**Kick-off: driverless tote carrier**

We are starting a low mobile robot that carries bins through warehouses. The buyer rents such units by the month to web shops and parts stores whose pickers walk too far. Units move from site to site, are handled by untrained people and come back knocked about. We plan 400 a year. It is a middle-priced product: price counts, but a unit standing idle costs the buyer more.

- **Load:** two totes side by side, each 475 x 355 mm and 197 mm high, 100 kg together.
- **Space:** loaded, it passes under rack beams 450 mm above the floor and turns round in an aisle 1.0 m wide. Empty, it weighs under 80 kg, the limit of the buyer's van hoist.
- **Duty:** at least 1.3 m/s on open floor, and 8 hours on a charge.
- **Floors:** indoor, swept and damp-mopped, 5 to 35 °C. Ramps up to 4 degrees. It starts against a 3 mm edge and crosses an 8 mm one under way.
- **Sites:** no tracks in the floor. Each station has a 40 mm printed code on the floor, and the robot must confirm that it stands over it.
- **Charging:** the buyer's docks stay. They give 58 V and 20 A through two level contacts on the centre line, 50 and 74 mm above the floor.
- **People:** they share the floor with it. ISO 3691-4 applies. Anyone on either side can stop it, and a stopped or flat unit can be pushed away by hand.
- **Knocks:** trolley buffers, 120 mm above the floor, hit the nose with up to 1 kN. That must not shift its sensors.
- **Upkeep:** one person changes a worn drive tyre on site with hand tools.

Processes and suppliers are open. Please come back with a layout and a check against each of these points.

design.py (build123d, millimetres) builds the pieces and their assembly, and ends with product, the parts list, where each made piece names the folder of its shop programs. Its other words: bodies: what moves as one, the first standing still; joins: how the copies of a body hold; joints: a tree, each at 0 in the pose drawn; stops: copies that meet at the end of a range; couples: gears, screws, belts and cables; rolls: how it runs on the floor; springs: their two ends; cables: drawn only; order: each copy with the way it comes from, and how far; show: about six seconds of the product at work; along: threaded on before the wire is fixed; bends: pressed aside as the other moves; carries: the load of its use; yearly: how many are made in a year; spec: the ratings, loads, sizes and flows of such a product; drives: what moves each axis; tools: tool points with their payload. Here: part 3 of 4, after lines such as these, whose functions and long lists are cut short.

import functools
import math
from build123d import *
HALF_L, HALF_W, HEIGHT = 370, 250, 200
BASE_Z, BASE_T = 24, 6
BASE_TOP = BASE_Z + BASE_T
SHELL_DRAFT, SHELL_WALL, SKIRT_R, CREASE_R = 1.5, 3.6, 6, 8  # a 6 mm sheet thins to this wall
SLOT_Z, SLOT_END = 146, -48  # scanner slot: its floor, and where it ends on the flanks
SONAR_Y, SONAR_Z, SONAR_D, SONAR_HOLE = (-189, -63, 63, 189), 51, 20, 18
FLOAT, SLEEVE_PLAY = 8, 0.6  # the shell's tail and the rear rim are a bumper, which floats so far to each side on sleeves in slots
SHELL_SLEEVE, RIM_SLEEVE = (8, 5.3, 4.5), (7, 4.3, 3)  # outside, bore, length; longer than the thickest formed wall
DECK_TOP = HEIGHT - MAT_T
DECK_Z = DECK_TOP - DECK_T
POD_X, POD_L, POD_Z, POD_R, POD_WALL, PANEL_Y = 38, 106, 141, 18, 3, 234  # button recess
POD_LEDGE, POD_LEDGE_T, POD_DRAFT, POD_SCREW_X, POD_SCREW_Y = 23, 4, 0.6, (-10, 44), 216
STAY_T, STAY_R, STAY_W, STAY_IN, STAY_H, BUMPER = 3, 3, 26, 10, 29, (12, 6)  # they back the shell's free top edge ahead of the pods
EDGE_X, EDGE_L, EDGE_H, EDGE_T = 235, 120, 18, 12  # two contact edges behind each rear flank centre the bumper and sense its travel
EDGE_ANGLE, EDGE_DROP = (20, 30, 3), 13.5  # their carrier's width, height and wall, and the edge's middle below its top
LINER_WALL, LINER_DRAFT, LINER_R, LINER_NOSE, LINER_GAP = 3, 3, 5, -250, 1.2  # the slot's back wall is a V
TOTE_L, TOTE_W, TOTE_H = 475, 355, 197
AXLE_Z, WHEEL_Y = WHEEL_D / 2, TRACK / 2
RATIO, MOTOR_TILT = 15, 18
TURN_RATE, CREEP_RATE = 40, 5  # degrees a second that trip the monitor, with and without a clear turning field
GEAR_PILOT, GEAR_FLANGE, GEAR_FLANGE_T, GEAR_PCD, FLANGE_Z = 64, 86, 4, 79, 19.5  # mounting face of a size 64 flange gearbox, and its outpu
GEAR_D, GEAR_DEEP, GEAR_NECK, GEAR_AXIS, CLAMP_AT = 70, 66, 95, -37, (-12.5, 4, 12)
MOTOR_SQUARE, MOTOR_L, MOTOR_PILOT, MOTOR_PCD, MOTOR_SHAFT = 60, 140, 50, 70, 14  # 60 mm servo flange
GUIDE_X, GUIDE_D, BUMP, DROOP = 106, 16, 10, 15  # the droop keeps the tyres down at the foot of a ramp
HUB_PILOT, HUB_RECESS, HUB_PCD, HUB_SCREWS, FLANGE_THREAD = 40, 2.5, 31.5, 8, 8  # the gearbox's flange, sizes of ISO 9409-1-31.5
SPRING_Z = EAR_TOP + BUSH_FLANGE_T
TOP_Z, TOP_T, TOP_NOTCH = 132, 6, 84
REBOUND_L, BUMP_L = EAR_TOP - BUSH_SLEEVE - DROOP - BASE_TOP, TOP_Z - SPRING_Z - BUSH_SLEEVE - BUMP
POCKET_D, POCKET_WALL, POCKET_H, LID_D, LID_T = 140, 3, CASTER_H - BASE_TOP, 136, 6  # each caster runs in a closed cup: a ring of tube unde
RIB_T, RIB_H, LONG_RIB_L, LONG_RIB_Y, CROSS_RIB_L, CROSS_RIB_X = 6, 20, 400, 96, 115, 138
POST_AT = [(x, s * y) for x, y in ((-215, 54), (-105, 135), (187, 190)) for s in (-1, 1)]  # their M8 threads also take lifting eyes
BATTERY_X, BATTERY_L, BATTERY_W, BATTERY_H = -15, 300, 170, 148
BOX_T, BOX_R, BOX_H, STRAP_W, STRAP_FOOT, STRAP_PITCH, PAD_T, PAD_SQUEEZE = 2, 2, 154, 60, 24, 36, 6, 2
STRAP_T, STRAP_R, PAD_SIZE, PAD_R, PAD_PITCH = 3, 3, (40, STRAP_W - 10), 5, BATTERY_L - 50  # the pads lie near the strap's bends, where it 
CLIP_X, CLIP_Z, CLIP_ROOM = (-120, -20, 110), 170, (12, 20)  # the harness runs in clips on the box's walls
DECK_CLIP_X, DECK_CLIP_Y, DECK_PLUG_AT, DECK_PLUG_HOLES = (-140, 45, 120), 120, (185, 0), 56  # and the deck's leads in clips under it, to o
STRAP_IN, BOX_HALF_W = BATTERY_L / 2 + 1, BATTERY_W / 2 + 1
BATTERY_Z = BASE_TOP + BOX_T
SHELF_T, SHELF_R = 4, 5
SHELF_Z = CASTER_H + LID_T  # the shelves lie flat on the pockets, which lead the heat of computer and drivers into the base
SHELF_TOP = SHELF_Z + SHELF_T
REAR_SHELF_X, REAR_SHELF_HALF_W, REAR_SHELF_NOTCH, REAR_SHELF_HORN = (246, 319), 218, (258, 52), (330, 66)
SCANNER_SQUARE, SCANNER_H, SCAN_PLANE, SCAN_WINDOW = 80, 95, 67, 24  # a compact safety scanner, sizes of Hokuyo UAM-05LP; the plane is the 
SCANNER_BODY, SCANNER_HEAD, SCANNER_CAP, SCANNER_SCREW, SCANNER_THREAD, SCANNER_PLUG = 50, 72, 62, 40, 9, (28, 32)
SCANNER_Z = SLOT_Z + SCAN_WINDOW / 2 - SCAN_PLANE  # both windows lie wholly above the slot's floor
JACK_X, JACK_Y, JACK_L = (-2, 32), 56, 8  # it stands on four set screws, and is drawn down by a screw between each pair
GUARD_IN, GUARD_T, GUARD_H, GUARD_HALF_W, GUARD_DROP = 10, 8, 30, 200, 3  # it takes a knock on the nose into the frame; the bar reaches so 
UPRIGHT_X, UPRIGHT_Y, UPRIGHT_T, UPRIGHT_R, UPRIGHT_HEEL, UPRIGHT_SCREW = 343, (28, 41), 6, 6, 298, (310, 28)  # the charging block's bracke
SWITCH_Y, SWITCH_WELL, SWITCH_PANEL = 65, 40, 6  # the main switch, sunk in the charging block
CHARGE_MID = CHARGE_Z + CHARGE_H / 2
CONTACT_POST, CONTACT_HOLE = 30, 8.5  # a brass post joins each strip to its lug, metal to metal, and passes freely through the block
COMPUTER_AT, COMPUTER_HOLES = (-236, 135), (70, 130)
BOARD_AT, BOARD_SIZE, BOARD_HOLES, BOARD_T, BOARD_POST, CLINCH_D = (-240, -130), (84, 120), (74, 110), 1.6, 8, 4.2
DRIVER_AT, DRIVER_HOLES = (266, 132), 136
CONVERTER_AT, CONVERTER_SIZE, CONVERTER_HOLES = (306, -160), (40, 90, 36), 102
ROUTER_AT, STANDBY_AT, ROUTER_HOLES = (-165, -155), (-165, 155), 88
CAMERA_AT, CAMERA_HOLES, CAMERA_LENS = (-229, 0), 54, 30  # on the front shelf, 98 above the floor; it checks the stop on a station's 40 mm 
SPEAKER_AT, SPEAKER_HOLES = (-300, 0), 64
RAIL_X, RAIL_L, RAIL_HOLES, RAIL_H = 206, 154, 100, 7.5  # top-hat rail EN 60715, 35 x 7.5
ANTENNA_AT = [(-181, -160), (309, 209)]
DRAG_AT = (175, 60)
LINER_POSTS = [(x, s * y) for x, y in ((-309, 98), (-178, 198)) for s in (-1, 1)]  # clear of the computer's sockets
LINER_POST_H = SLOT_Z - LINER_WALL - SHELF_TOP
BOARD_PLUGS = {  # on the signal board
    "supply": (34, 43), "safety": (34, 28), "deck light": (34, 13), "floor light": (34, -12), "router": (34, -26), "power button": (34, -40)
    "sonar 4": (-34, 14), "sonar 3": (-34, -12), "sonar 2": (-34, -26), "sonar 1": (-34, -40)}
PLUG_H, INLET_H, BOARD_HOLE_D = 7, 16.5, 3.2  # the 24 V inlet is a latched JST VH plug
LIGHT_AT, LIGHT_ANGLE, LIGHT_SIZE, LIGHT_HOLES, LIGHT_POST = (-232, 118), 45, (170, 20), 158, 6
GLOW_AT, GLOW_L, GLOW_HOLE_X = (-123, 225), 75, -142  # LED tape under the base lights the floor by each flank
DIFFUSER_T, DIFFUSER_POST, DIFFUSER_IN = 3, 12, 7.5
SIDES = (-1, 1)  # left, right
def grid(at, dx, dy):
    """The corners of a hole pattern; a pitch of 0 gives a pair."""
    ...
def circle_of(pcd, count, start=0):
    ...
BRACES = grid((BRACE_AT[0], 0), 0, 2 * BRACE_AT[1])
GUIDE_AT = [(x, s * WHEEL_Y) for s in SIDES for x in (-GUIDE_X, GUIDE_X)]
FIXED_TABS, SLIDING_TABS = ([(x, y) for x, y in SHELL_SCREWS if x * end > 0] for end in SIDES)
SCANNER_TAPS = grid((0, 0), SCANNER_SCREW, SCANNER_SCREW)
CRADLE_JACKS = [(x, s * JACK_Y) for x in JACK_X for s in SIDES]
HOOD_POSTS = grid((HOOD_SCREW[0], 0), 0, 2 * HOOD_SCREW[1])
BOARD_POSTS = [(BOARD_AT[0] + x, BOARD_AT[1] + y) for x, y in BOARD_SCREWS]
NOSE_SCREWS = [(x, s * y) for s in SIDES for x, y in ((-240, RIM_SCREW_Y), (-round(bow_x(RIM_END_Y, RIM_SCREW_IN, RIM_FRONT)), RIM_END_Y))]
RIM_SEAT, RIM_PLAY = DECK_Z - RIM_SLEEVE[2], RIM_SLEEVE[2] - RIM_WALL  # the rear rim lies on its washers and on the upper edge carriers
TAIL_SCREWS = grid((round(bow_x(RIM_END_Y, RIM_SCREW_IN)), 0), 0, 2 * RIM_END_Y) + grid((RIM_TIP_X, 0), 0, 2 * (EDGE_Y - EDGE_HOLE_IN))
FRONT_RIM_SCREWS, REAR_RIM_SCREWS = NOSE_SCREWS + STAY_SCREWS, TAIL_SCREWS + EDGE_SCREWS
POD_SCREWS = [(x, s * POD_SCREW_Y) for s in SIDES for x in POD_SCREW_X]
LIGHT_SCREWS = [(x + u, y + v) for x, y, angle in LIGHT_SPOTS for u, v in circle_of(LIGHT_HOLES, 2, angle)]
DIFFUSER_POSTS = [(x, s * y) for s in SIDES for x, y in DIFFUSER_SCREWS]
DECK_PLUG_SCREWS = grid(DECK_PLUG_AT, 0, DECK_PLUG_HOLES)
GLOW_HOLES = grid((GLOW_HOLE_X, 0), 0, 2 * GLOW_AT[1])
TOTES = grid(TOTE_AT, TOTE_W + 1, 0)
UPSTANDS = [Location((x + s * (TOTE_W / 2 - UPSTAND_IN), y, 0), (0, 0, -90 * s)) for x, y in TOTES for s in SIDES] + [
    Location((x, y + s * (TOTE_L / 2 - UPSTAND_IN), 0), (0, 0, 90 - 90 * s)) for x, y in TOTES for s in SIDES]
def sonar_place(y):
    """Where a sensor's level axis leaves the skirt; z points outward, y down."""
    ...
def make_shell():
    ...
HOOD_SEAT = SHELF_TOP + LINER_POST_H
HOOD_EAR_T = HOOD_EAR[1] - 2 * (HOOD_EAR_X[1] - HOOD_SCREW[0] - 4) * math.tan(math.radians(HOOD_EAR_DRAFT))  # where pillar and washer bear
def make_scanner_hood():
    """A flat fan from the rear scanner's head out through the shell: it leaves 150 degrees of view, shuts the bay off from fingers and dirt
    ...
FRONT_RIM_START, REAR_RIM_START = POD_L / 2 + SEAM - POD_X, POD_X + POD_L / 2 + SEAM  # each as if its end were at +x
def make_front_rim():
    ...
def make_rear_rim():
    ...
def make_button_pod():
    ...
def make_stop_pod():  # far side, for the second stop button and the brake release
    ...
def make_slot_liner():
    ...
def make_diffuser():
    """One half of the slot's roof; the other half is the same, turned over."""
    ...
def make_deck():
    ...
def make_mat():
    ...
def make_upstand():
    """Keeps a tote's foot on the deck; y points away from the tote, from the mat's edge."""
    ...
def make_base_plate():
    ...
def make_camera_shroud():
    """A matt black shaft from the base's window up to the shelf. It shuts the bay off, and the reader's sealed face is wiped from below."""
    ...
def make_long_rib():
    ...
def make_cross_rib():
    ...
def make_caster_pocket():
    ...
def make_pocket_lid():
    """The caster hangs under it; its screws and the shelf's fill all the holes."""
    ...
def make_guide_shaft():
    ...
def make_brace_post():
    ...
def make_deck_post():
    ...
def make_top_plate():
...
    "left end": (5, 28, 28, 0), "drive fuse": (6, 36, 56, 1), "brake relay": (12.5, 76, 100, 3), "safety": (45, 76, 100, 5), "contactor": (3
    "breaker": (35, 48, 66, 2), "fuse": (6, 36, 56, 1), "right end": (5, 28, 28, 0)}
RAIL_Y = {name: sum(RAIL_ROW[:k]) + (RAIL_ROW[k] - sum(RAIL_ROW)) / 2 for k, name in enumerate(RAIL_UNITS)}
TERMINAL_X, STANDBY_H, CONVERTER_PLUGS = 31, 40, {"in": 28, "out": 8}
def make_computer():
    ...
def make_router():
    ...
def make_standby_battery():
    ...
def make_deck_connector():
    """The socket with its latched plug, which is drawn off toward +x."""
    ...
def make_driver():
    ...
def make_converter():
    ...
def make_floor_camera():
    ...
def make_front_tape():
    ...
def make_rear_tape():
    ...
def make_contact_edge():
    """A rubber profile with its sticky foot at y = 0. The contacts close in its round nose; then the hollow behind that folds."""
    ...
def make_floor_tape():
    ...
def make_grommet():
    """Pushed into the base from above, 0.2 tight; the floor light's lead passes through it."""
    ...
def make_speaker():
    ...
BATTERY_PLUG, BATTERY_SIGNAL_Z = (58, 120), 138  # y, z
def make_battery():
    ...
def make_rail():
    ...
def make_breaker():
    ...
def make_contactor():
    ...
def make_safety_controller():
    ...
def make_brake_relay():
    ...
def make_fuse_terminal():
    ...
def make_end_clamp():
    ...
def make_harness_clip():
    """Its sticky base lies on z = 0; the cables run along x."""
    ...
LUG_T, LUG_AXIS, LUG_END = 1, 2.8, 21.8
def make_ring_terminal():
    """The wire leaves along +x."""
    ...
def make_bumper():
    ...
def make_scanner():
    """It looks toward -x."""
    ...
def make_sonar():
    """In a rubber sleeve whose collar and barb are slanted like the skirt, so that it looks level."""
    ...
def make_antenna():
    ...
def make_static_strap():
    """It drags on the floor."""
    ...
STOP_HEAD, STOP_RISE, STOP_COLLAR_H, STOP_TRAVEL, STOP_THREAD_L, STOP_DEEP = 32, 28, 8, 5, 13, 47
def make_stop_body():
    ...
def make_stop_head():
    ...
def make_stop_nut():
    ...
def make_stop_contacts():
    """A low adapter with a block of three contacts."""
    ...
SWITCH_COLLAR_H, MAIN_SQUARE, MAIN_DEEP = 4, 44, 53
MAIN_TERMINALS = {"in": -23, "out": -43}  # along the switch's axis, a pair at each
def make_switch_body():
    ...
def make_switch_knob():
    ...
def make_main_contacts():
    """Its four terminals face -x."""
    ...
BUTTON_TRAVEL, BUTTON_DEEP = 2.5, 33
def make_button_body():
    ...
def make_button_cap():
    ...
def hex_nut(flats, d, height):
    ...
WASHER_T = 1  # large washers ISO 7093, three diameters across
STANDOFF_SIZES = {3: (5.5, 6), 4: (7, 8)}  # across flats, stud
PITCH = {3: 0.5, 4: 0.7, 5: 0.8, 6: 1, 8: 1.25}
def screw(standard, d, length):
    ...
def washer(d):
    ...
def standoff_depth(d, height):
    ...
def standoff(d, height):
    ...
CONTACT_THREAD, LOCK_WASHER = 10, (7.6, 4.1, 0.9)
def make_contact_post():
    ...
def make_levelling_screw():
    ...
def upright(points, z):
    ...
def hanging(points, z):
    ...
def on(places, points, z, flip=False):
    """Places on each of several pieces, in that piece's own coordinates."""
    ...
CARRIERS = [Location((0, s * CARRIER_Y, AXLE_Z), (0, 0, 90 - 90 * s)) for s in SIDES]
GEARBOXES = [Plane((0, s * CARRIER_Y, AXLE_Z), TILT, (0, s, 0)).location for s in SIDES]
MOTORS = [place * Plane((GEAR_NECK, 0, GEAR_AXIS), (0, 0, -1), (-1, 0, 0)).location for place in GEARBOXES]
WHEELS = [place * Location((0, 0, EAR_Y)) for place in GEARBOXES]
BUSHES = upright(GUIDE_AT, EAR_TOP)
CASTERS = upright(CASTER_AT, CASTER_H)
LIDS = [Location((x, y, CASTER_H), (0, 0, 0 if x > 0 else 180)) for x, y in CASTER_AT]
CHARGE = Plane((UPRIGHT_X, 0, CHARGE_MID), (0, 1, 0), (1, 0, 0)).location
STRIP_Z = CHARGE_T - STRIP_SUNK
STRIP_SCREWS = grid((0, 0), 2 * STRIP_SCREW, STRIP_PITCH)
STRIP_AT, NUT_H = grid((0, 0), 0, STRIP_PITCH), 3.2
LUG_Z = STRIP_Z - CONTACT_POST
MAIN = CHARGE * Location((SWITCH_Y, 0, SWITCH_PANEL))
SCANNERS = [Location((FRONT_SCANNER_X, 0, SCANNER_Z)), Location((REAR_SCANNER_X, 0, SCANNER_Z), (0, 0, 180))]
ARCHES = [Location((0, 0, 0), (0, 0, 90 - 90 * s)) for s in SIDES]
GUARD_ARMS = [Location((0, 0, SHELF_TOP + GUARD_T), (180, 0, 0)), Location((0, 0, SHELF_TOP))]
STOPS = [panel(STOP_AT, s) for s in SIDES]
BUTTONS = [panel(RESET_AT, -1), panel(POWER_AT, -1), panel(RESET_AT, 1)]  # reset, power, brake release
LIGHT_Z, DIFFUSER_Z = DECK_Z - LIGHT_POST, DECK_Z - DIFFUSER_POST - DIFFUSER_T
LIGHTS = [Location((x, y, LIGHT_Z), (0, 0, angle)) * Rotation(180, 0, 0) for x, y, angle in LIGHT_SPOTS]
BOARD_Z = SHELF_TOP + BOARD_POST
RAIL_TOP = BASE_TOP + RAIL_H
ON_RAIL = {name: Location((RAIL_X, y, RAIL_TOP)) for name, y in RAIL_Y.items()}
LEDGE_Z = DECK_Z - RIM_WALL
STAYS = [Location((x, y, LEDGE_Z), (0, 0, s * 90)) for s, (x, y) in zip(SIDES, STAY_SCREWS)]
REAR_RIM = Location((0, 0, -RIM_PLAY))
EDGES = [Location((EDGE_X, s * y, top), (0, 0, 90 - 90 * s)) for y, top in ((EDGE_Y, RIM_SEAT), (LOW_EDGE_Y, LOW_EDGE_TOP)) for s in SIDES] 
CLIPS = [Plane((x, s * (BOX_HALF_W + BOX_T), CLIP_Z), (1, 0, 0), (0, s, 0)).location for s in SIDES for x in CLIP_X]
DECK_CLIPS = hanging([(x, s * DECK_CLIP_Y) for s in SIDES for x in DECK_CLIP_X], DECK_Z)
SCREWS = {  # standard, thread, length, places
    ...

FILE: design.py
    "Pod screw": ("ISO7380", 4, 10, hanging(POD_SCREWS, DECK_Z - POD_LEDGE_T + 0.1)),
    "Connector screw": ("ISO4762", 4, 10, hanging(DECK_PLUG_SCREWS, DECK_Z - EAR_T)),
    "Light screw": ("ISO7380", 3, 5, hanging(LIGHT_SCREWS, LIGHT_Z - BOARD_T)),
    "Diffuser screw": ("ISO7380", 3, 8, hanging(DIFFUSER_POSTS, DIFFUSER_Z)),
}
STANDOFFS = {  # thread, height, places
    "Liner standoff": (4, LINER_POST_H, upright(LINER_POSTS, SHELF_TOP)),
    "Hood standoff": (4, LINER_POST_H, upright(HOOD_POSTS, SHELF_TOP)),
    "Light standoff": (3, LIGHT_POST, hanging(LIGHT_SCREWS, DECK_Z)),
    "Diffuser standoff": (3, DIFFUSER_POST, hanging(DIFFUSER_POSTS, DECK_Z)),
}
WASHERS = {  # thread, places; they spread a screw's force over plastic
    "Shell washer": (5, upright(FIXED_TABS, BASE_TOP + SHELL_WALL) + upright(SLIDING_TABS, BASE_TOP + SHELL_SLEEVE[2])),
    "Liner washer": (4, upright(LINER_POSTS, SLOT_Z)),
    "Hood washer": (4, upright(HOOD_POSTS, HOOD_SEAT + HOOD_EAR_T)),
    "Rim washer": (4, hanging(NOSE_SCREWS, LEDGE_Z) + hanging(TAIL_SCREWS, RIM_SEAT)),
    "Strip washer": (4, on([CHARGE], STRIP_SCREWS, 0, True)),
}
FASTENERS = {name: (shape, *sizes) for shape, table in ((screw, SCREWS), (standoff, STANDOFFS), (washer, WASHERS)) for name, sizes in table.items()}


def placed(piece, places):
    return [place * piece for place in places]


def fitted(name):
    shape, *size, places = FASTENERS[name]
    return placed(shape(*size), places)


if __name__ == "__main__":
    assembly = Compound(children=[
        Location((0, 0, BASE_Z)) * make_base_plate(),  # Base plate-1

        *placed(make_long_rib(), upright(grid((0, 0), 0, 2 * LONG_RIB_Y), BASE_TOP)),  # Long rib
        *placed(make_cross_rib(), [Location((x, y, BASE_TOP), (0, 0, 90)) for x, y in grid((0, 0), 2 * CROSS_RIB_X, 2 * LONG_RIB_Y + RIB_T + CROSS_RIB_L)]),  # Cross rib
        *placed(make_caster_pocket(), on(LIDS, [(0, 0)], -POCKET_H)),  # Caster pocket
        *placed(make_pocket_lid(), LIDS),  # Pocket lid
        *placed(make_caster_plate(), CASTERS),  # Caster plate
        *placed(make_caster_fork(), CASTERS),  # Caster fork
        *placed(make_caster_wheel(), CASTERS),  # Caster wheel
        *placed(make_guide_shaft(), upright(GUIDE_AT, BASE_TOP)),  # Guide shaft
        *placed(make_brace_post(), upright(BRACES, BASE_TOP)),  # Brace post
        *placed(make_top_plate(), [Location((0, 0, TOP_Z + TOP_T), (180, 0, 0)), Location((0, 0, TOP_Z))]),  # Top plate
        *placed(make_wheel_arch(), ARCHES),  # Wheel arch
        *placed(make_rebound_stop(), upright(GUIDE_AT, BASE_TOP)),  # Rebound stop
        *placed(make_bump_stop(), upright(GUIDE_AT, TOP_Z - BUMP_L)),  # Bump stop
        *placed(make_spring(), upright(GUIDE_AT, SPRING_Z)),  # Spring
        *placed(make_carrier(), CARRIERS),  # Carrier
        *placed(make_bush(), BUSHES),  # Linear bush
        *placed(make_gearbox(), GEARBOXES),  # Gearbox
        *placed(make_gearbox_output(), GEARBOXES),  # Gearbox output
        *placed(make_gearbox_input(), MOTORS),  # Gearbox input
        *placed(make_motor(), MOTORS),  # Servo motor
        *placed(make_motor_rotor(), MOTORS),  # Servo rotor
        *placed(make_hub(), WHEELS),  # Hub
        *placed(make_tread(), WHEELS),  # Tread
        *placed(make_deck_post(), upright(POST_AT, BASE_TOP)),  # Deck post
        Location((BATTERY_X, 0, BASE_TOP)) * make_battery_box(),  # Battery box-1
        Location((BATTERY_X, 0, BATTERY_Z)) * make_battery(),  # Battery-1
        *placed(make_battery_pad(), upright(grid((BATTERY_X, 0), PAD_PITCH, 0), BATTERY_Z + STRAP_H - PAD_T)),  # Battery pad
        Location((BATTERY_X, 0, BATTERY_Z)) * make_battery_strap(),  # Battery strap-1
        Location((RAIL_X, 0, BASE_TOP)) * make_rail(),  # Rail-1
        ON_RAIL["breaker"] * make_breaker(),  # Breaker-1
        ON_RAIL["contactor"] * make_contactor(),  # Contactor-1
        ON_RAIL["safety"] * make_safety_controller(),  # Safety controller-1
        ON_RAIL["brake relay"] * make_brake_relay(),  # Brake relay-1
        *placed(make_fuse_terminal(), [ON_RAIL["fuse"], ON_RAIL["drive fuse"]]),  # Fuse terminal
        *placed(make_end_clamp(), [ON_RAIL["left end"], ON_RAIL["right end"]]),  # End clamp
        *placed(make_harness_clip(), CLIPS + DECK_CLIPS),  # Harness clip
        Location((*ROUTER_AT, BASE_TOP)) * make_router(),  # Router-1
        Location((*STANDBY_AT, BASE_TOP)) * make_standby_battery(),  # Standby battery-1
        Location((*CAMERA_AT, SHELF_TOP)) * make_floor_camera(),  # Floor camera-1
        Location((*CAMERA_AT, BASE_TOP)) * make_camera_shroud(),  # Camera shroud-1
        *placed(make_floor_tape(), upright(grid((GLOW_AT[0], 0), 0, 2 * GLOW_AT[1]), BASE_Z)),  # Floor light tape
        *placed(make_grommet(), upright(GLOW_HOLES, BASE_TOP)),  # Grommet
        Location((*SPEAKER_AT, BASE_TOP)) * make_speaker(),  # Speaker-1
        Location((*DRAG_AT, BASE_Z)) * make_static_strap(),  # Static strap-1
        Location((0, 0, SHELF_Z)) * make_front_shelf(),  # Front shelf-1
        Location((0, 0, SHELF_Z)) * make_rear_shelf(),  # Rear shelf-1
        *placed(make_scanner_bracket(), SCANNERS),  # Scanner bracket
        *placed(make_scanner(), SCANNERS),  # Laser scanner
        *placed(make_levelling_screw(), on(SCANNERS, CRADLE_JACKS, SHELF_TOP + JACK_L - SCANNER_Z)),  # Levelling screw
        Location((0, 0, 0)) * make_scanner_hood(),  # Scanner hood-1
        Location((0, 0, SHELF_TOP - GUARD_DROP)) * make_nose_guard(),  # Nose guard-1
        *placed(make_inner_guard_arm(), GUARD_ARMS),  # Inner guard arm
        *placed(make_outer_guard_arm(), GUARD_ARMS),  # Outer guard arm
        Location((*COMPUTER_AT, SHELF_TOP)) * make_computer(),  # Computer-1
        Location((*BOARD_AT, BOARD_Z)) * make_signal_board(),  # Signal board-1
        *placed(make_driver(), upright(grid((DRIVER_AT[0], 0), 0, 2 * DRIVER_AT[1]), SHELF_TOP)),  # Servo driver
        Location((*CONVERTER_AT, SHELF_TOP)) * make_converter(),  # Converter-1
        *placed(make_antenna(), upright(ANTENNA_AT, SHELF_TOP)),  # Antenna
        *placed(hex_nut(10, 6, 5.2), hanging(ANTENNA_AT, SHELF_Z)),  # Antenna nut
        Location((0, 0, 0)) * make_shell(),  # Shell-1
        *placed(tube(*SHELL_SLEEVE), upright(SLIDING_TABS, BASE_TOP)),  # Shell sleeve
        *placed(make_sonar(), [sonar_place(y).location for y in SONAR_Y]),  # Ultrasonic sensor
        Location((0, 0, BASE_TOP)) * make_charge_bracket(),  # Charging bracket-1
        CHARGE * make_charge_block(),  # Charging block-1
        *placed(make_charge_strip(), on([CHARGE], STRIP_AT, STRIP_Z)),  # Charging strip
        *placed(make_contact_post(), on([CHARGE], STRIP_AT, LUG_Z)),  # Contact post
        MAIN * make_switch_body(),  # Main switch body-1
        MAIN * make_switch_knob(),  # Main switch knob-1
        MAIN * make_main_contacts(),  # Main switch contacts-1
        *placed(make_stop_nut(), on([MAIN], [(0, 0)], -SWITCH_PANEL, True)),  # Switch nut
        Location((0, 0, 0)) * make_slot_liner(),  # Slot liner-1
        Location((0, 0, DECK_Z)) * make_deck(),  # Deck-1
        Location((0, 0, DECK_TOP)) * make_mat(),  # Mat-1
        *placed(make_upstand(), [Location((0, 0, DECK_TOP)) * place for place in UPSTANDS]),  # Upstand
        Location((0, 0, 0)) * make_front_rim(),  # Front rim-1
        REAR_RIM * make_rear_rim(),  # Rear rim-1
        Location((0, 0, 0)) * make_front_tape(),  # Front light tape-1
        REAR_RIM * make_rear_tape(),  # Rear light tape-1
        Location((*DECK_PLUG_AT, DECK_Z), (180, 0, 0)) * make_deck_connector(),  # Deck connector-1
        *placed(make_shell_stay(), STAYS),  # Shell stay
        *placed(make_bumper(), [place * Location((STAY_OUT, 0, 7.5 - STAY_H), (0, -90, 0)) for place in STAYS]),  # Bumper
        *placed(tube(*RIM_SLEEVE), hanging(REAR_RIM_SCREWS, DECK_Z)),  # Edge spacer
        *placed(make_edge_carrier(), EDGES),  # Edge carrier
        *placed(make_contact_edge(), on(EDGES, [(0, 0)], -EDGE_DROP)),  # Contact edge
        Location((0, 0, 0)) * make_button_pod(),  # Button pod-1
        Location((0, 0, 0)) * make_stop_pod(),  # Stop pod-1
        *placed(make_stop_body(), STOPS),  # Stop button body
        *placed(make_stop_head(), STOPS),  # Stop button head
        *placed(make_stop_nut(), on(STOPS, [(0, 0)], -POD_WALL, True)),  # Stop button nut
        *placed(make_stop_contacts(), STOPS),  # Stop button contacts
        BUTTONS[0] * make_button_body(),  # Reset button body-1
        BUTTONS[0] * make_button_cap(),  # Reset button cap-1
        BUTTONS[1] * make_button_body(),  # Power button body-1
        BUTTONS[1] * make_button_cap(),  # Power button cap-1
        BUTTONS[2] * make_button_body(),  # Release button body-1
        BUTTONS[2] * make_button_cap(),  # Release button cap-1
        *placed(hex_nut(18, 16, 3), on(BUTTONS, [(0, 0)], -POD_WALL, True)),  # Button nut
        *placed(make_light_board(), LIGHTS),  # Light board
        *placed(make_diffuser(), [Location((0, 0, DIFFUSER_Z + DIFFUSER_T), (180, 0, 0)), Location((0, 0, DIFFUSER_Z))]),  # Diffuser
        *placed(make_tote(), upright(TOTES, HEIGHT)),  # Tote
        *placed(hex_nut(7, 4, NUT_H), on([CHARGE], STRIP_SCREWS, -WASHER_T, True)),  # Strip nut
        *placed(make_ring_terminal(), [place * Rotation(0, 0, 180) for place in on([CHARGE], STRIP_AT, LUG_Z, True)]),  # Ring terminal
        *placed(tube(*LOCK_WASHER), on([CHARGE], STRIP_AT, LUG_Z - LUG_T, True)),  # Lug washer
        *placed(tube(CLINCH_D, 3, SHELF_T + BOARD_POST), upright(BOARD_POSTS, SHELF_Z)),  # Board standoff
        *fitted("Caster screw"),  # Caster screw
        *fitted("Guide foot screw"),  # Guide foot screw
        *fitted("Brace foot screw"),  # Brace foot screw
        *fitted("Top plate screw"),  # Top plate screw
        *fitted("Post screw"),  # Post screw
        *fitted("Deck screw"),  # Deck screw
        *fitted("Bush screw"),  # Bush screw
        *fitted("Gearbox screw"),  # Gearbox screw
        *fitted("Motor screw"),  # Motor screw
        *fitted("Clamp screw"),  # Clamp screw
        *fitted("Wheel screw"),  # Wheel screw
        *fitted("Base unit screw"),  # Base unit screw
        *fitted("Rail screw"),  # Rail screw
        *fitted("Strap screw"),  # Strap screw
        *fitted("Static strap screw"),  # Static strap screw
        *fitted("Shelf screw"),  # Shelf screw
        *fitted("Shelf unit screw"),  # Shelf unit screw
        *fitted("Scanner screw"),  # Scanner screw
        *fitted("Board screw"),  # Board screw
        *fitted("Shell screw"),  # Shell screw
        *fitted("Strip screw"),  # Strip screw
        *fitted("Charging block screw"),  # Charging block screw
        *fitted("Liner screw"),  # Liner screw
        *fitted("Rim screw"),  # Rim screw
        *fitted("Light screw"),  # Light screw
        *fitted("Diffuser screw"),  # Diffuser screw
        *fitted("Rear guide screw"),  # Rear guide screw
        *fitted("Arch screw"),  # Arch screw
        *fitted("Bracket screw"),  # Bracket screw
        *fitted("Guard screw"),  # Guard screw
        *fitted("Lug screw"),  # Lug screw
        *fitted("Connector screw"),  # Connector screw
        *fitted("Terminal screw"),  # Terminal screw
        *fitted("Stay screw"),  # Stay screw
        *fitted("Pod screw"),  # Pod screw
        *fitted("Hood screw"),  # Hood screw
        *fitted("Edge screw"),  # Edge screw
        *fitted("Low edge screw"),  # Low edge screw
        *fitted("Charging bracket screw"),  # Charging bracket screw
        *fitted("Hood washer"),  # Hood washer
        *fitted("Shell washer"),  # Shell washer
        *fitted("Liner washer"),  # Liner washer
        *fitted("Rim washer"),  # Rim washer
        *fitted("Strip washer"),  # Strip washer
        *fitted("Liner standoff"),  # Liner standoff
        *fitted("Hood standoff"),  # Hood standoff
        *fitted("Light standoff"),  # Light standoff
        *fitted("Diffuser standoff"),  # Diffuser standoff
    ])


# ================================================================ product
def copies(name, first=1, last=None):
    """Names of a piece's copies; all of a fastener's if last is left out."""
    last = last or len(FASTENERS[name][-1])
    return [f"{name}-{k}" for k in range(first, last + 1)]


def share(name, k, count):
    """The copies of a piece that belong to side or corner k."""
    return copies(name, (k - 1) * count + 1, k * count)


def point(place, *at):
    return [round(v, 2) for v in (place * Location(at)).position]


def way(place, *along):
    return [round(v, 4) for v in (place * Location(along)).position - place.position]


def made(name, material, finish, **more):
    return {name: {"folder": name.lower().replace(" ", "_"), "material": material, "finish": finish, **more}}


def bought(title, parts):
    """A unit as sold; parts are (name, material, finish, grams) with their threads, if any."""
    return {name: {"bought": title, "material": material, "finish": finish, "grams": grams, **({"threads": threads} if threads else {})} for name, material, finish, grams, *threads in parts}


def thread(d, start, end, male=False, pitch=None):
    return {"male": male, "d": d, "pitch": pitch or PITCH[d], "from": [round(v, 2) for v in start], "to": [round(v, 2) for v in end]}


def put(names, direction=None, travel=60):
    return {"put": [names] if isinstance(names, str) else names, **({"from": list(direction), "travel": travel} if direction else {})}


UP, DOWN = (0, 0, 1), (0, 0, -1)
STEEL, ALUMINIUM, BLACK, SILVER, WHITE = "mild steel S235", "aluminium 6061-T6", "black paint", "#c9c9d2 plastic", "white plastic"
SIDE_NAMES = {1: "left", 2: "right"}
CORNER_NAMES = {1: "front left", 2: "front right", 3: "rear left", 4: "rear right"}
MOTOR_TORQUE, MOTOR_PEAK, MOTOR_RPM, GEAR_EFFICIENCY = 1.27, 3.3, 3000, 0.9

pieces = {
    **made("Base plate", STEEL, BLACK), **made("Long rib", STEEL, BLACK), **made("Cross rib", STEEL, BLACK), **made("Caster pocket", STEEL, BLACK),
    **made("Pocket lid", STEEL, BLACK), **made("Camera shroud", STEEL, BLACK), **made("Charging bracket", STEEL, "zinc steel"), **made("Edge carrier", "aluminium 6063-T6", "aluminium"),
    **made("Guide shaft", "hardened shaft steel", "chrome"), **made("Brace post", "free-cutting steel 11SMnPb30", "zinc steel"),
    **made("Deck post", "free-cutting steel 11SMnPb30", "zinc steel"), **made("Top plate", STEEL, "zinc steel"), **made("Carrier", STEEL, "zinc steel"),
    **made("Rebound stop", "TPU", "yellow plastic"), **made("Bump stop", "TPU", "yellow plastic"), **made("Spring", "spring steel", "blackened steel"),
    **made("Hub", ALUMINIUM, "black anodised aluminium"), **made("Tread", "TPU", "#26262a plastic"),
    **made("Battery box", STEEL, "zinc steel"), **made("Battery strap", STEEL, "zinc steel"), **made("Battery pad", "foam", "black rubber"), **made("Shell stay", STEEL, "zinc steel"),
    **made("Front shelf", STEEL, "zinc steel"), **made("Rear shelf", STEEL, "zinc steel"), **made("Scanner bracket", STEEL, "zinc steel"),
    **made("Wheel arch", STEEL, "zinc steel"), **made("Nose guard", STEEL, "zinc steel"),
    **made("Inner guard arm", STEEL, "zinc steel"), **made("Outer guard arm", STEEL, "zinc steel"), **made("Scanner hood", "ABS", "black plastic"),
    **made("Charging block", "phenolic laminate", "black plastic"), **made("Charging strip", "copper", "nickel"),
    **made("Signal board", "FR4", "green"), **made("Light board", "FR4", "white"),
    **made("Shell", "ABS", SILVER), **made("Front rim", "PC", WHITE), **made("Rear rim", "PC", WHITE),  # the rims are opal
    **made("Button pod", "PA6-GF30", "#8c8c9c plastic"), **made("Stop pod", "PA6-GF30", "#8c8c9c plastic"),
    **made("Slot liner", "ABS", "#1420d0 plastic"), **made("Diffuser", "acrylic", "#4a7dff plastic"),
    **made("Deck", "aluminium 5052-H32", BLACK), **made("Upstand", "aluminium 5052-H32", BLACK), **made("Mat", "rubber NBR", "#0c0c2c rubber"),
    "Tote": {"bought": f"stacking tote {TOTE_L} x {TOTE_W} x {TOTE_H}", "material": "PP", "finish": "#6e6878 plastic", "grams": 1700, "prop": True},
    **bought("low swivel castor, top plate 70 x 70, 75 x 28 polyurethane, sealed, 100 kg", [
        ("Caster plate", "zinc steel", "zinc steel", 190), ("Caster fork", "zinc steel", "zinc steel", 250), ("Caster wheel", "polyurethane", "#c2571d plastic", 190)]),
    **bought("LMFC16LUU long linear bearing with round centre flange and wiper seals", [("Linear bush", "bearing steel", "ground steel", 200)]),
    **bought(f"right-angle planetary gearbox, size 64, {RATIO}:1, flange output on two sealed bearings, 40 N m, 64 N m peak, 2 kN radial", [
        ("Gearbox", "aluminium", "aluminium", 1450, *[thread(5, (GEAR_NECK, y, GEAR_AXIS + z), (GEAR_NECK - 14, y, GEAR_AXIS + z)) for y, z in circle_of(MOTOR_PCD, 4, 45)]),
        ("Gearbox output", "steel", "steel", 700, *[thread(5, (x, y, FLANGE_Z), (x, y, FLANGE_Z - FLANGE_THREAD)) for x, y in circle_of(HUB_PCD, HUB_SCREWS)]),
        ("Gearbox input", "steel", "steel", 180, thread(4, (CLAMP_AT[0], -0.5, CLAMP_AT[2]), (CLAMP_AT[0], -13, CLAMP_AT[2])))]),
    **bought("brushless servo motor 60 mm, 48 V 400 W, 1.27 N m, 3000 rpm, 24 V spring brake, safety-rated sine encoder", [
        ("Servo motor", "aluminium", BLACK, 1500), ("Servo rotor", "steel", "steel", 400)]),
    **bought("LiFePO4 battery 48 V 24 Ah with protection board, fuse, thermistor, push-button input, CAN and switched charge port", [("Battery", "steel", "#2b4a7a paint", 12000)]),
    **bought("standby battery 24 V 0.6 Ah, LiFePO4, with charger, protection board, fuse, thermistor and output diode", [("Standby battery", "ABS", "grey plastic", 220)]),
    **bought("top-hat rail EN 60715, 35 x 7.5", [("Rail", "zinc steel", "zinc steel", 55)]),
    **bought("DC circuit breaker for a top-hat rail, 2 poles, 60 V 32 A", [("Breaker", "PA6", WHITE, 230)]),
    **bought("fuse terminal for a top-hat rail, 6 wide, with a 5 x 20 fuse, 3.15 A slow", [("Fuse terminal", "PA6", "black plastic", 18)]),
    **bought("snap-on end clamp for a top-hat rail, 5 wide", [("End clamp", "PA6", "grey plastic", 5)]),
    **bought("self-adhesive cable clamp, 12 x 20 inside, nylon", [("Harness clip", "PA6", WHITE, 2.4)]),
    **bought("insulated ring lug for an M4 stud and 6 mm2 wire", [("Ring terminal", "copper, tinned", "tin", 1.7)]),
    **bought(f"brass hexagon pillar M4, {CONTACT_POST} high, tapped at both ends, nickel plated", [
        ("Contact post", "brass", "nickel", 8.7, thread(4, (0, 0, 0), (0, 0, CONTACT_THREAD)), thread(4, (0, 0, CONTACT_POST), (0, 0, CONTACT_POST - CONTACT_THREAD)))]),
    **bought("spring lock washer M4, DIN 127 B", [("Lug washer", "spring steel", "zinc steel", 0.2)]),
    **bought("panel socket with keyed, latched plug, 26 poles, 3 A", [("Deck connector", "PA6", "black plastic", 30)]),
    **bought("dotless LED tape potted in polyurethane, blue, 24 V 4.8 W/m, 1.1 m", [("Front light tape", "polyurethane", WHITE, 22)]),
    **bought("dotless LED tape potted in polyurethane, blue, 24 V 4.8 W/m, 1 m", [("Rear light tape", "polyurethane", WHITE, 20)]),
    **bought(f"self-adhesive LED tape potted in polyurethane, blue, 24 V 4.8 W/m, {GLOW_L} mm", [("Floor light tape", "polyurethane", "#4a7dff plastic", 1.5)]),
    **bought(f"self-adhesive safety contact edge {EDGE_T} x {EDGE_H}, {EDGE_L} mm, switches at 2 mm and 25 N, 8 mm of over-travel, with lead and 8.2 kohm end resistor", [
        ("Contact edge", "TPE", "black rubber", 16)]),
    **bought("round spacer M4 x {2}, bore {1}, outside {0}, aluminium".format(*RIM_SLEEVE), [("Edge spacer", "aluminium", "aluminium", 0.2)]),
    **bought("round spacer M5 x {2}, bore {1}, outside {0}, aluminium".format(*SHELL_SLEEVE), [("Shell sleeve", "aluminium", "aluminium", 0.3)]),
    **bought("push-in rubber grommet for a 6.6 hole, bore 3", [("Grommet", "rubber", "black rubber", 0.3)]),
    **bought("self-adhesive rubber bumper 12 x 6", [("Bumper", "rubber", "black rubber", 0.8)]),
    **bought("DC contactor for a top-hat rail, 60 V 63 A, coil 24 V, mirror contact, precharge resistor", [("Contactor", "PA6", "grey plastic", 480)]),
    **bought("two-channel safety controller for a top-hat rail, 24 V 5 W, speed and direction monitor for two encoders, inputs for four contact edges, CAN, plug-in terminals; "
             f"turns limited to {CREEP_RATE} deg/s, or {TURN_RATE} deg/s in a clear turning field", [
        ("Safety controller", "PA6", "yellow plastic", 300)]),
    **bought("safety relay for a top-hat rail, 12.5 wide, coil 24 V, two force-guided contacts in series, 6 A, mirror contact, surge suppressor", [("Brake relay", "PA6", "yellow plastic", 120)]),
    **bought("wireless router 24 V 5 W", [("Router", "aluminium", "grey paint", 160)]),
    **bought("floor code reader with ring light, sealed to IP65, 100 mm working distance, 60 frames a second, USB, 5 V 2 W", [("Floor camera", "aluminium", BLACK, 150)]),
    **bought("flange loudspeaker 52 mm, 8 ohm 3 W", [("Speaker", "steel", BLACK, 70)]),
    **bought("antistatic drag strap, conductive rubber", [("Static strap", "rubber", "black rubber", 4)]),
    **bought(f"safety laser scanner {SCANNER_SQUARE} x {SCANNER_SQUARE} x {SCANNER_H}, PL d, 270 degrees, 5 m protective range, 60 ms, 24 V 6 W, two safety outputs, switched fields", [
        ("Laser scanner", "aluminium", "#101018 paint", 800, *[thread(5, (x, y, 0), (x, y, SCANNER_THREAD)) for x, y in SCANNER_TAPS])]),
    **bought("computer with inertial unit and CAN, cooled through its base, 24 V 25 W", [("Computer", "aluminium", "dark grey paint", 750)]),
    **bought("servo driver 48 V, 15 A, 40 A peak, CAN, quick stop, safe torque off, encoder output, 24 V input for its logic", [("Servo driver", "aluminium", BLACK, 420)]),
    **bought("DC converter 48 V to 24 V, 5 A, current-limited", [("Converter", "aluminium", "aluminium", 300)]),
    **bought("stub antenna 2.4 and 5 GHz, M6 stud", [("Antenna", "ABS", "black plastic", 15, thread(6, (0, 0, 0), (0, 0, -10), True))]),
    **bought("ultrasonic sensor 20 mm in a rubber sleeve, 5 V", [("Ultrasonic sensor", "rubber", "black rubber", 14)]),
    **bought("emergency stop button 22 mm, 32 mm head, twist release, 3 NC", [
        ("Stop button body", "PA6", "black plastic", 14, thread(22, (0, 0, -STOP_THREAD_L), (0, 0, -0.5), True, 1.5)), ("Stop button head", "PA6", "red plastic", 12),
        ("Stop button nut", "PA6", "grey plastic", 4, thread(22, (0, 0, 0), (0, 0, 6), False, 1.5)), ("Stop button contacts", "PA6", "grey plastic", 28)]),
    **bought("rotary DC isolator for a 22 mm hole, 2 poles, 60 V 40 A", [
        ("Main switch body", "PA6", "yellow plastic", 10, thread(22, (0, 0, -STOP_THREAD_L), (0, 0, -0.5), True, 1.5)), ("Main switch knob", "PA6", "red plastic", 6),
        ("Main switch contacts", "PA6", "grey plastic", 130)]),
    **bought("panel nut M22 x 1.5", [("Switch nut", "PA6", "grey plastic", 4, thread(22, (0, 0, 0), (0, 0, 6), False, 1.5))]),
    **bought("panel push button 16 mm, momentary, flush, black, 3 A", [
        ("Reset button body", "aluminium", BLACK, 9, thread(16, (0, 0, 0), (0, 0, -15), True, 1)), ("Reset button cap", "aluminium", BLACK, 1)]),
    **bought("panel push button 16 mm, momentary, flush, 3 A", [
        ("Power button body", "stainless steel 304", "stainless steel", 13.7, thread(16, (0, 0, 0), (0, 0, -15), True, 1)), ("Power button cap", "stainless steel 304", "stainless steel", 2.3)]),
    **bought("panel push button 16 mm, momentary, flush, blue, 2 NO, 3 A", [
        ("Release button body", "aluminium", "blue paint", 9, thread(16, (0, 0, 0), (0, 0, -15), True, 1)), ("Release button cap", "aluminium", "blue paint", 1)]),
    **bought("panel nut M16 x 1", [("Button nut", "nickel brass", "nickel", 2.4, thread(16, (0, 0, 0), (0, 0, 3), False, 1))]),
    "Strip nut": {"bought": "ISO4032 M4"}, "Antenna nut": {"bought": "ISO4032 M6"},
    "Board standoff": {"bought": f"STANDOFF M3x{SHELF_T + BOARD_POST}"}, "Levelling screw": {"bought": f"ISO4026 M4x{JACK_L}"},
    **{name: {"bought": f"{standard} M{d}x{length}"} for name, (standard, d, length, _) in SCREWS.items()},
}
for name, (d, height, _) in STANDOFFS.items():
    flats, stud = STANDOFF_SIZES[d]
    pieces |= bought(f"brass hexagon pillar M{d}, {height} high, with a stud of {stud}", [
        (name, "brass", "brass", round(0.0062 * flats**2 * height, 1), thread(d, (0, 0, 0), (0, 0, -stud), True), thread(d, (0, 0, height), (0, 0, height - standoff_depth(d, height))))])
for name, (d, _) in WASHERS.items():
    pieces |= bought(f"large washer ISO7093 M{d}, {3 * d} x {WASHER_T}, zinc steel", [(name, "zinc steel", "zinc steel", round(0.048 * d * d, 1))])

bodies, joints, stops, springs, couples, drives = {"frame": ["Base plate-1"]}, [], [], [], [], []
joins = [[name, "Base plate-1", "weld"] for name in copies("Long rib", 1, 2) + copies("Cross rib", 1, 4) + ["Camera shroud-1"]]  # MAG fillets, stitched
joins += [[f"Caster pocket-{k}", other, "weld"] for k in CORNER_NAMES for other in ("Base plate-1", f"Pocket lid-{k}")]  # MAG fillets all round, tight against splash
joins += [[name, "Nose guard-1", "weld"] for name in copies("Inner guard arm", 1, 2) + copies("Outer guard arm", 1, 2)]  # MAG fillets above and below
joins += [[name, "Deck-1", "weld"] for name in copies("Upstand", 1, len(UPSTANDS))]  # TIG fillets toward the tote, below the mat's top
# The sensors' rubber sleeves are 0.4 tight in the shell, with a barb behind it.
joins += [[name, "Shell-1", "press"] for name in copies("Ultrasonic sensor", 1, 4)] + [[name, "Mat-1", "rests"] for name in copies("Tote", 1, 2)]
RAIL_COPIES = ["Breaker-1", "Contactor-1", "Safety controller-1", "Brake relay-1", *copies("Fuse terminal", 1, 2), *copies("End clamp", 1, 2)]
joins += [[name, "Rail-1", "snap"] for name in RAIL_COPIES]
joins += [[name, "Battery box-1", "glue"] for name in copies("Harness clip", 1, len(CLIPS))] + [[f"Bumper-{k}", f"Shell stay-{k}", "glue"] for k in range(1, len(STAYS) + 1)]
DECK_CLIP_COPIES = copies("Harness clip", len(CLIPS) + 1, len(CLIPS + DECK_CLIPS))
joins += [[name, "Deck-1", "glue"] for name in DECK_CLIP_COPIES] + [[f"{end} light tape-1", f"{end} rim-1", "glue"] for end in ("Front", "Rear")]
joins += [[name, "Base plate-1", "glue"] for name in copies("Floor light tape", 1, 2)] + [[f"Contact edge-{k}", f"Edge carrier-{k}", "glue"] for k in range(1, len(EDGES) + 1)]
joins += [[name, "Front shelf-1", "press"] for name in copies("Board standoff", 1, len(BOARD_POSTS))] + [[name, "Base plate-1", "press"] for name in copies("Grommet", 1, 2)]
joins += [["Mat-1", "Deck-1", "glue"], *[[name, "Battery strap-1", "glue"] for name in copies("Battery pad", 1, 2)]]
drive_steps = []

for k, side in SIDE_NAMES.items():
    gearbox, motor, s = GEARBOXES[k - 1], MOTORS[k - 1], SIDES[k - 1]
    bodies[f"{side} carrier"] = [f"Carrier-{k}", f"Gearbox-{k}", f"Servo motor-{k}", *share("Linear bush", k, 2), *share("Bush screw", k, 8), *share("Gearbox screw", k, 6), *share("Motor screw", k, 4)]
    bodies[f"{side} wheel"] = [f"Hub-{k}", f"Tread-{k}", f"Gearbox output-{k}", *share("Wheel screw", k, HUB_SCREWS)]
    bodies[f"{side} rotor"] = [f"Servo rotor-{k}", f"Gearbox input-{k}", f"Clamp screw-{k}"]
    bodies[f"{side} stop head"] = [f"Stop button head-{k}"]
    joins += [[f"Tread-{k}", f"Hub-{k}", "overmould"], [f"Gearbox input-{k}", f"Servo rotor-{k}", "clamp"]]
    joints += [
        {"name": f"{side} suspension", "type": "slide", "on": "frame", "moves": f"{side} carrier", "at": [0, s * WHEEL_Y, AXLE_Z], "axis": [0, 0, 1], "range": [-DROOP, BUMP]},
        {"name": f"{side} wheel", "type": "hinge", "on": f"{side} carrier", "moves": f"{side} wheel", "at": [0, s * WHEEL_Y, AXLE_Z], "axis": [0, -1, 0]},
        {"name": f"{side} rotor", "type": "hinge", "on": f"{side} carrier", "moves": f"{side} rotor", "at": point(motor, 0, 0, 0), "axis": way(motor, 0, 0, 1)},
        {"name": f"{side} stop", "type": "slide", "on": "frame", "moves": f"{side} stop head", "at": point(STOPS[k - 1], 0, 0, STOP_RISE), "axis": [0, -s, 0], "range": [0, STOP_TRAVEL]}]
    couples.append({"follows": f"{side} rotor", "drive": f"{side} wheel", "ratio": s * RATIO, "between": [f"Gearbox input-{k}", f"Gearbox output-{k}"], "unit": True})
    drives.append({"joint": f"{side} wheel", "by": [f"Servo motor-{k}", f"Servo rotor-{k}"], "rated": round(MOTOR_TORQUE * RATIO * GEAR_EFFICIENCY),
                   "peak": int(MOTOR_PEAK * RATIO * GEAR_EFFICIENCY), "speed": MOTOR_RPM * 6 // RATIO, "brake": True})
    stops += [{"joint": f"{side} suspension", "at": at, "between": [f"Linear bush-{2 * k}", f"{stop}-{2 * k}"]} for at, stop in ((-DROOP, "Rebound stop"), (BUMP, "Bump stop"))]
    for n in (2 * k - 1, 2 * k):
        springs.append({"copy": f"Spring-{n}", "from": [f"{side} carrier", [*GUIDE_AT[n - 1], SPRING_Z]], "to": ["frame", [*GUIDE_AT[n - 1], TOP_Z]]})
        joins += [[f"{stop}-{n}", f"Guide shaft-{n}", "press"] for stop in ("Rebound stop", "Bump stop")]
    drive_steps += [
        {"group": f"{side} wheel", "steps": [put(f"Hub-{k}"), {"put": [f"Tread-{k}"], "in_place": "poured"}]},
        {"group": f"{side} drive", "steps": [
            put(f"Carrier-{k}"), put(share("Linear bush", k, 2), UP), put(share("Bush screw", k, 8), UP),
            put([f"Gearbox-{k}", f"Gearbox output-{k}", f"Gearbox input-{k}"], (0, -s, 0)), put(share("Gearbox screw", k, 6), (0, -s, 0), 80),
            put([f"Servo motor-{k}", f"Servo rotor-{k}"], way(motor, 0, 0, -1)), put(share("Motor screw", k, 4), way(motor, 0, 0, -1), 170),
            put(f"Clamp screw-{k}", way(motor, 0, 1, 0)),
            put(f"@{side} wheel", (0, s, 0)), put(share("Wheel screw", k, HUB_SCREWS), (0, s, 0)),
            put(share("Guide shaft", k, 2), UP, 110), put(share("Rebound stop", k, 2), DOWN)]},
        put(f"@{side} drive", UP, 130)]
for k, corner in CORNER_NAMES.items():
    bodies[f"{corner} fork"], bodies[f"{corner} roller"] = [f"Caster fork-{k}"], [f"Caster wheel-{k}"]
    joints += [
        {"name": f"{corner} swivel", "type": "hinge", "on": "frame", "moves": f"{corner} fork", "at": point(CASTERS[k - 1], 0, 0, 0), "axis": [0, 0, 1]},
        {"name": f"{corner} roll", "type": "hinge", "on": f"{corner} fork", "moves": f"{corner} roller", "at": point(CASTERS[k - 1], *CASTER_CENTRE), "axis": [0, -1, 0]}]
for name, place in zip(("Reset", "Power", "Release"), BUTTONS):
    bodies[f"{name.lower()} cap"] = [f"{name} button cap-1"]
    joints.append({"name": name.lower(), "type": "slide", "on": "frame", "moves": f"{name.lower()} cap", "at": point(place, 0, 0, 2), "axis": way(place, 0, 0, -1), "range": [0, BUTTON_TRAVEL]})
bodies["main switch knob"] = ["Main switch knob-1"]
joints.append({"name": "main switch", "type": "hinge", "on": "frame", "moves": "main switch knob", "at": point(MAIN, 0, 0, 0), "axis": [1, 0, 0], "range": [0, 90],
               "holds_by": ["Main switch body-1", "Main switch knob-1"]})
# The shell's tail makes the same move as the rear rim, by bending; it has no joint of its own
bodies["rear rim"] = ["Rear rim-1", "Rear light tape-1"]
joints.append({"name": "bumper", "type": "slide", "on": "frame", "moves": "rear rim", "at": [EDGE_X, 0, RIM_SEAT], "axis": [0, 1, 0], "range": [-FLOAT, FLOAT]})
stops += [{"joint": "bumper", "at": s * FLOAT, "between": ["Rear rim-1", "Edge spacer-1"]} for s in SIDES]
bends = [[f"Contact edge-{k}", "Rear rim-1"] for k in SIDE_NAMES]


def scanner_steps(k):
    return [{"group": f"scanner {k}", "steps": [put(f"Scanner bracket-{k}"), put(share("Levelling screw", k, 4), UP), put(f"Laser scanner-{k}", UP), put(share("Scanner screw", k, 4), DOWN)]},
            put(f"@scanner {k}", UP, 100), put(share("Bracket screw", k, 2), UP, 100)]


order = [
    put("Base plate-1"), put(copies("Long rib", 1, 2), UP), put(copies("Cross rib", 1, 4), UP),
    put(copies("Caster pocket", 1, 4), UP), put(copies("Pocket lid", 1, 4), UP), put("Camera shroud-1", UP),
    *[put([f"Caster {part}-{k}" for part in ("plate", "fork", "wheel")], DOWN, 100) for k in CORNER_NAMES], put(copies("Caster screw"), DOWN, 110),
    put(copies("Brace post", 1, 2), UP), put(copies("Brace foot screw"), DOWN),
    *drive_steps, put(copies("Guide foot screw"), DOWN), put(copies("Rear guide screw"), DOWN),
    put(copies("Bump stop", 1, 4), UP), put(copies("Spring", 1, 4), UP, 70), put(copies("Top plate", 1, 2), UP), put(copies("Top plate screw"), UP),
    put(copies("Wheel arch", 1, 2), UP, 150), put(copies("Arch screw"), UP),
    put(copies("Grommet", 1, 2), UP), put(["Static strap-1", *copies("Floor light tape", 1, 2)], DOWN), put(copies("Static strap screw"), DOWN),
    put(["Router-1", "Standby battery-1", "Speaker-1", "Charging bracket-1"], UP), put(copies("Base unit screw"), UP), put(copies("Charging bracket screw"), UP),
    put("Rail-1", UP), put(copies("Rail screw"), UP), *[put(name, UP, 120) for name in RAIL_COPIES],
    {"group": "front shelf", "steps": [put("Front shelf-1"), put(copies("Board standoff", 1, len(BOARD_POSTS)), DOWN), put("Antenna-1", UP), put("Antenna nut-1", DOWN)]},
    {"group": "rear shelf", "steps": [put("Rear shelf-1"), put("Antenna-2", UP), put("Antenna nut-2", DOWN)]},
    put("@front shelf", UP, 100), put("@rear shelf", UP, 100), put(copies("Shelf screw"), UP),
    put(["Computer-1", "Floor camera-1", "Converter-1", *copies("Servo driver", 1, 2)], UP, 100), put(copies("Shelf unit screw"), UP, 100),
    put(copies("Liner standoff") + copies("Hood standoff"), UP), put("Signal board-1", UP), put(copies("Board screw"), UP),
    {"group": "box", "steps": [put("Battery box-1"), *[put(share("Harness clip", k, len(CLIP_X)), (0, s, 0)) for k, s in zip(SIDE_NAMES, SIDES)]]},
    put("@box", UP, 160), put("Battery-1", UP, 170),
    {"group": "strap", "steps": [put("Battery strap-1"), put(copies("Battery pad", 1, 2), DOWN, 160)]}, put("@strap", UP, 170), put(copies("Strap screw"), UP, 170),
    put(copies("Deck post", 1, 6), UP, 170), put(copies("Post screw"), DOWN),
    put("Shell-1", UP, 180), put(copies("Shell sleeve", 1, len(SLIDING_TABS)), UP, 170), put(copies("Shell washer"), UP, 170), put(copies("Shell screw"), UP, 170),
    *[{"group": f"edge {k}", "steps": [put(f"Edge carrier-{k}"), put(f"Contact edge-{k}", way(place, 0, 1, 0), 30)]} for k, place in enumerate(EDGES, 1)],
    put("@edge 3", UP, 100), put("@edge 4", UP, 100), put(copies("Low edge screw"), UP, 100),
    *[put(f"Ultrasonic sensor-{k}", way(sonar_place(y).location, 0, 0, 1), 40) for k, y in enumerate(SONAR_Y, 1)],
    {"group": "nose guard", "steps": [put("Nose guard-1"), put(copies("Inner guard arm", 1, 2) + copies("Outer guard arm", 1, 2), (1, 0, 0))]},
    put("@nose guard", UP, 80), put(copies("Guard screw"), UP),
    *[{"group": f"contact {k}", "steps": [
        put(f"Charging strip-{k}"), put(f"Contact post-{k}", (-1, 0, 0)), put(f"Terminal screw-{k}", (1, 0, 0))]} for k in (1, 2)],
    {"group": "charging", "steps": [
        put("Charging block-1"), put("@contact 1", (1, 0, 0)), put("@contact 2", (1, 0, 0)), put(copies("Strip screw"), (1, 0, 0)),
        *[put(names, (-1, 0, 0)) for names in (copies("Strip washer"), copies("Strip nut", 1, 4), copies("Ring terminal", 1, 2), copies("Lug washer", 1, 2), copies("Lug screw"))],
        put(["Main switch body-1", "Main switch knob-1"], (1, 0, 0)), put("Switch nut-1", (-1, 0, 0)), put("Main switch contacts-1", (-1, 0, 0))]},
    put("@charging", (1, 0, 0), 90), put(copies("Charging block screw"), (1, 0, 0)),
    *scanner_steps(1), *scanner_steps(2), put("Scanner hood-1", UP), put(copies("Hood washer"), UP), put(copies("Hood screw"), UP),
    put("Slot liner-1", UP), put(copies("Liner washer"), UP), put(copies("Liner screw"), UP),
    {"group": "top", "steps": [
        put("Deck-1"), put(copies("Upstand", 1, len(UPSTANDS)), UP), put(["Front rim-1", "Rear rim-1"], DOWN), put(copies("Edge spacer", 1, len(REAR_RIM_SCREWS)), DOWN), put(copies("Rim washer"), DOWN), put(copies("Rim screw"), DOWN),
        put(["Front light tape-1", "Rear light tape-1", "Deck connector-1", *DECK_CLIP_COPIES], DOWN), put(copies("Connector screw"), DOWN),
        put(copies("Shell stay", 1, len(STAYS)), DOWN), put(copies("Stay screw"), DOWN), *[put(f"Bumper-{k}", way(place, 1, 0, 0), 20) for k, place in enumerate(STAYS, 1)],
        put("@edge 1", DOWN), put("@edge 2", DOWN), put(copies("Edge screw"), DOWN),
        put(["Button pod-1", "Stop pod-1"], DOWN), put(copies("Pod screw"), DOWN),
        put(["Reset button body-1", "Reset button cap-1"], (0, -1, 0)), put(["Power button body-1", "Power button cap-1"], (0, -1, 0)), put(copies("Button nut", 1, 2), (0, 1, 0), 40),
        put(["Release button body-1", "Release button cap-1"], (0, 1, 0)), put("Button nut-3", (0, -1, 0), 40),
        *[step for k, s in zip(SIDE_NAMES, SIDES) for step in (
            put([f"Stop button body-{k}", f"Stop button head-{k}"], (0, s, 0)), put(f"Stop button nut-{k}", (0, -s, 0), 30), put(f"Stop button contacts-{k}", (0, -s, 0), 30))],
        put(copies("Light standoff") + copies("Diffuser standoff"), DOWN), put(copies("Light board", 1, len(LIGHTS)), DOWN), put(copies("Light screw"), DOWN),
        put(copies("Diffuser", 1, 2), DOWN), put(copies("Diffuser screw"), DOWN)]},
    put("@top", UP, 80), put(copies("Deck screw"), UP), put("Mat-1", UP), put(copies("Tote", 1, 2), UP),
]


def cable(d, finish, *corners, start="frame"):
    """A cable along straight runs with round bends; it starts on that body and ends on the frame."""
    p = [Vector(c) for c in corners]
    runs = [b - a for a, b in zip(p, p[1:])]
    ways = [run.normalized() for run in runs]
    wants = [0, *[4 * d * math.tan(math.radians(u.get_angle(v)) / 2) for u, v in zip(ways, ways[1:])], 0]
    fits = [min(1, (run.length - 1) / (a + b + 1e-6)) for run, a, b in zip(runs, wants, wants[1:])]
    through = [(p[0], ways[0])]
    for k in range(1, len(runs)):
        cut = wants[k] * min(fits[k - 1], fits[k])
        through += [(p[k] - ways[k - 1] * cut, ways[k - 1]), (p[k] + ways[k] * cut, ways[k])]
    through.append((p[-1], ways[-1]))
    return {"d": d, "finish": f"{finish} rubber", "through": [[start if k < 2 else "frame", [round(v, 1) for v in at], [round(v, 3) for v in along]] for k, (at, along) in enumerate(through)]}


def rising(x, y, z, level):
    """A plug or terminal that faces up, and the point above it where its cable turns."""
    return [(x, y, z), (x, y, level)]


def terminal(name, end, pole, level):
    width, shoulder, _, poles = RAIL_UNITS[name]
    return rising(RAIL_X + end * TERMINAL_X, RAIL_Y[name] + (pole - (poles - 1) / 2) * width / poles, RAIL_TOP + shoulder - 1, level)


def driver_plug(side, name, level, aside=0):
    return rising(DRIVER_AT[0] + aside, side * (DRIVER_AT[1] + DRIVER_PLUGS[name]), SHELF_TOP + DRIVER_H + 6, level)


def board_plug(name, height=PLUG_H):
    return rising(BOARD_AT[0] + BOARD_PLUGS[name][0], BOARD_AT[1] + BOARD_PLUGS[name][1], BOARD_Z + BOARD_T + height, UNDER_LINER)


def rear_port(k):
    x, y = COMPUTER_AT[0] + 50, COMPUTER_AT[1] + REAR_PORTS[k]
    return [(x, y, PORT_LEVEL), (x + 14, y, PORT_LEVEL)]


def side_port(k):
    x, y = COMPUTER_AT[0] + SIDE_PORTS[k], COMPUTER_AT[1] - 63
    return [(x, y, PORT_LEVEL), (x, y - 14, PORT_LEVEL)]


def router_plug(k, level):
    return rising(*grid(ROUTER_AT, 22, 44)[k], BASE_TOP + 27, level)


def clipped(side, column, row, x):
    """A cable's place in the harness clips, at x."""
    return x, side * (BOX_HALF_W + BOX_T + 5 + 5.5 * column), CLIP_Z + 4.8 * (row - 1.5)


def lane(column, row):
    """From under the slot liner, up behind its wall and through the left clips to the rear bay."""
    x, y, z = clipped(-1, column, row, RISER_X - 5 * row)
    return [(x, y, UNDER_LINER), (x, y, z), (LANE_END, y, z)]


def battery_signal(k):
    y = 7 * k - BATTERY_PLUG[0]
    return [(PLUG_X + 14, y, BATTERY_Z + BATTERY_SIGNAL_Z), (PLUG_X, y, BATTERY_Z + BATTERY_SIGNAL_Z)]


def lug(dz, y):
    """Down through the rear shelf's notch at y, and under the scanner into a ring terminal."""
    x, z = UPRIGHT_X + LUG_Z - LUG_AXIS, CHARGE_MID + dz
    return [(NOTCH_X, y, PLUG_Z), (NOTCH_X, y, z), (x, -48, z), (x, -LUG_END, z)]


def main_terminal(name, pole, y, level):
    """From that level down through the rear shelf's notch at y, and into one of the main switch's terminals."""
    x, face, z = point(MAIN, 1 - MAIN_SQUARE / 2, (pole - 0.5) * MAIN_SQUARE / 2, MAIN_TERMINALS[name])
    return [(NOTCH_X, y, level), (NOTCH_X, y, z), (x, {"in": 12, "out": 22}[name], z), (x, face, z)]


def converter_plug(name, aside, level):
    return rising(CONVERTER_AT[0] + aside, CONVERTER_AT[1] + CONVERTER_PLUGS[name], SHELF_TOP + CONVERTER_SIZE[2] + 6, level)


def scanner_plug(k, side, out):
    return [point(SCANNERS[k - 1], SCANNER_SQUARE / 2 + 8 + run, side * SCANNER_PLUG[0], SCANNER_PLUG[1]) for run in (0, out)]


def deck_lane(side, k, x, row=0):
    """From x through the clips under the deck into the deck's socket."""
    y, z, turn = side * (DECK_CLIP_Y + 4.8 * (k - 1.5)), DECK_LEVEL - 4.5 * row, DECK_CLIP_X[-1] + 20 + 4.5 * k
    return [(x, y, z), (turn, y, z), (turn, side * (17 - 4.5 * k), z), (DECK_PLUG_AT[0] - 15, side * (17 - 4.5 * k), z)]


def edge_lead(k):
    """Out of a contact edge's front end, beside its foot."""
    x, y, z = point(EDGES[k - 1], 0, 2, -EDGE_DROP)
    return [(x - EDGE_L / 2 - run, y, z) for run in (0, 15)]


def service_loop(k):
    """From the deck's plug toward the rear scanner and back; it lies flat, far from the wheels."""
    x, y, z = 256 + 4.5 * k, 4.5 * (k - 2), DECK_Z - 9
    return [(DECK_PLUG_AT[0] + 37, y, z), (x, y, z), (x, -52 - 4.5 * k, z), (205, -52 - 4.5 * k, z)]


UNDER_LINER, PORT_LEVEL, RISER_X, LANE_END, DECK_LEVEL = SLOT_Z - LINER_WALL - 7, SHELF_TOP + PORT_Z, -175, 150, DECK_Z - 6
PLUG_X, PLUG_Z, NOTCH_X, SONAR_LANE = BATTERY_X + BATTERY_L / 2 + 12, BATTERY_Z + BATTERY_PLUG[1], REAR_SHELF_NOTCH[0] - 6, -338
FRONT_LEAD_X, REAR_LEAD_X = -FRONT_RIM_START - 1.5, REAR_RIM_START + 1.5
POLES = (("black", 0), ("red", 1))
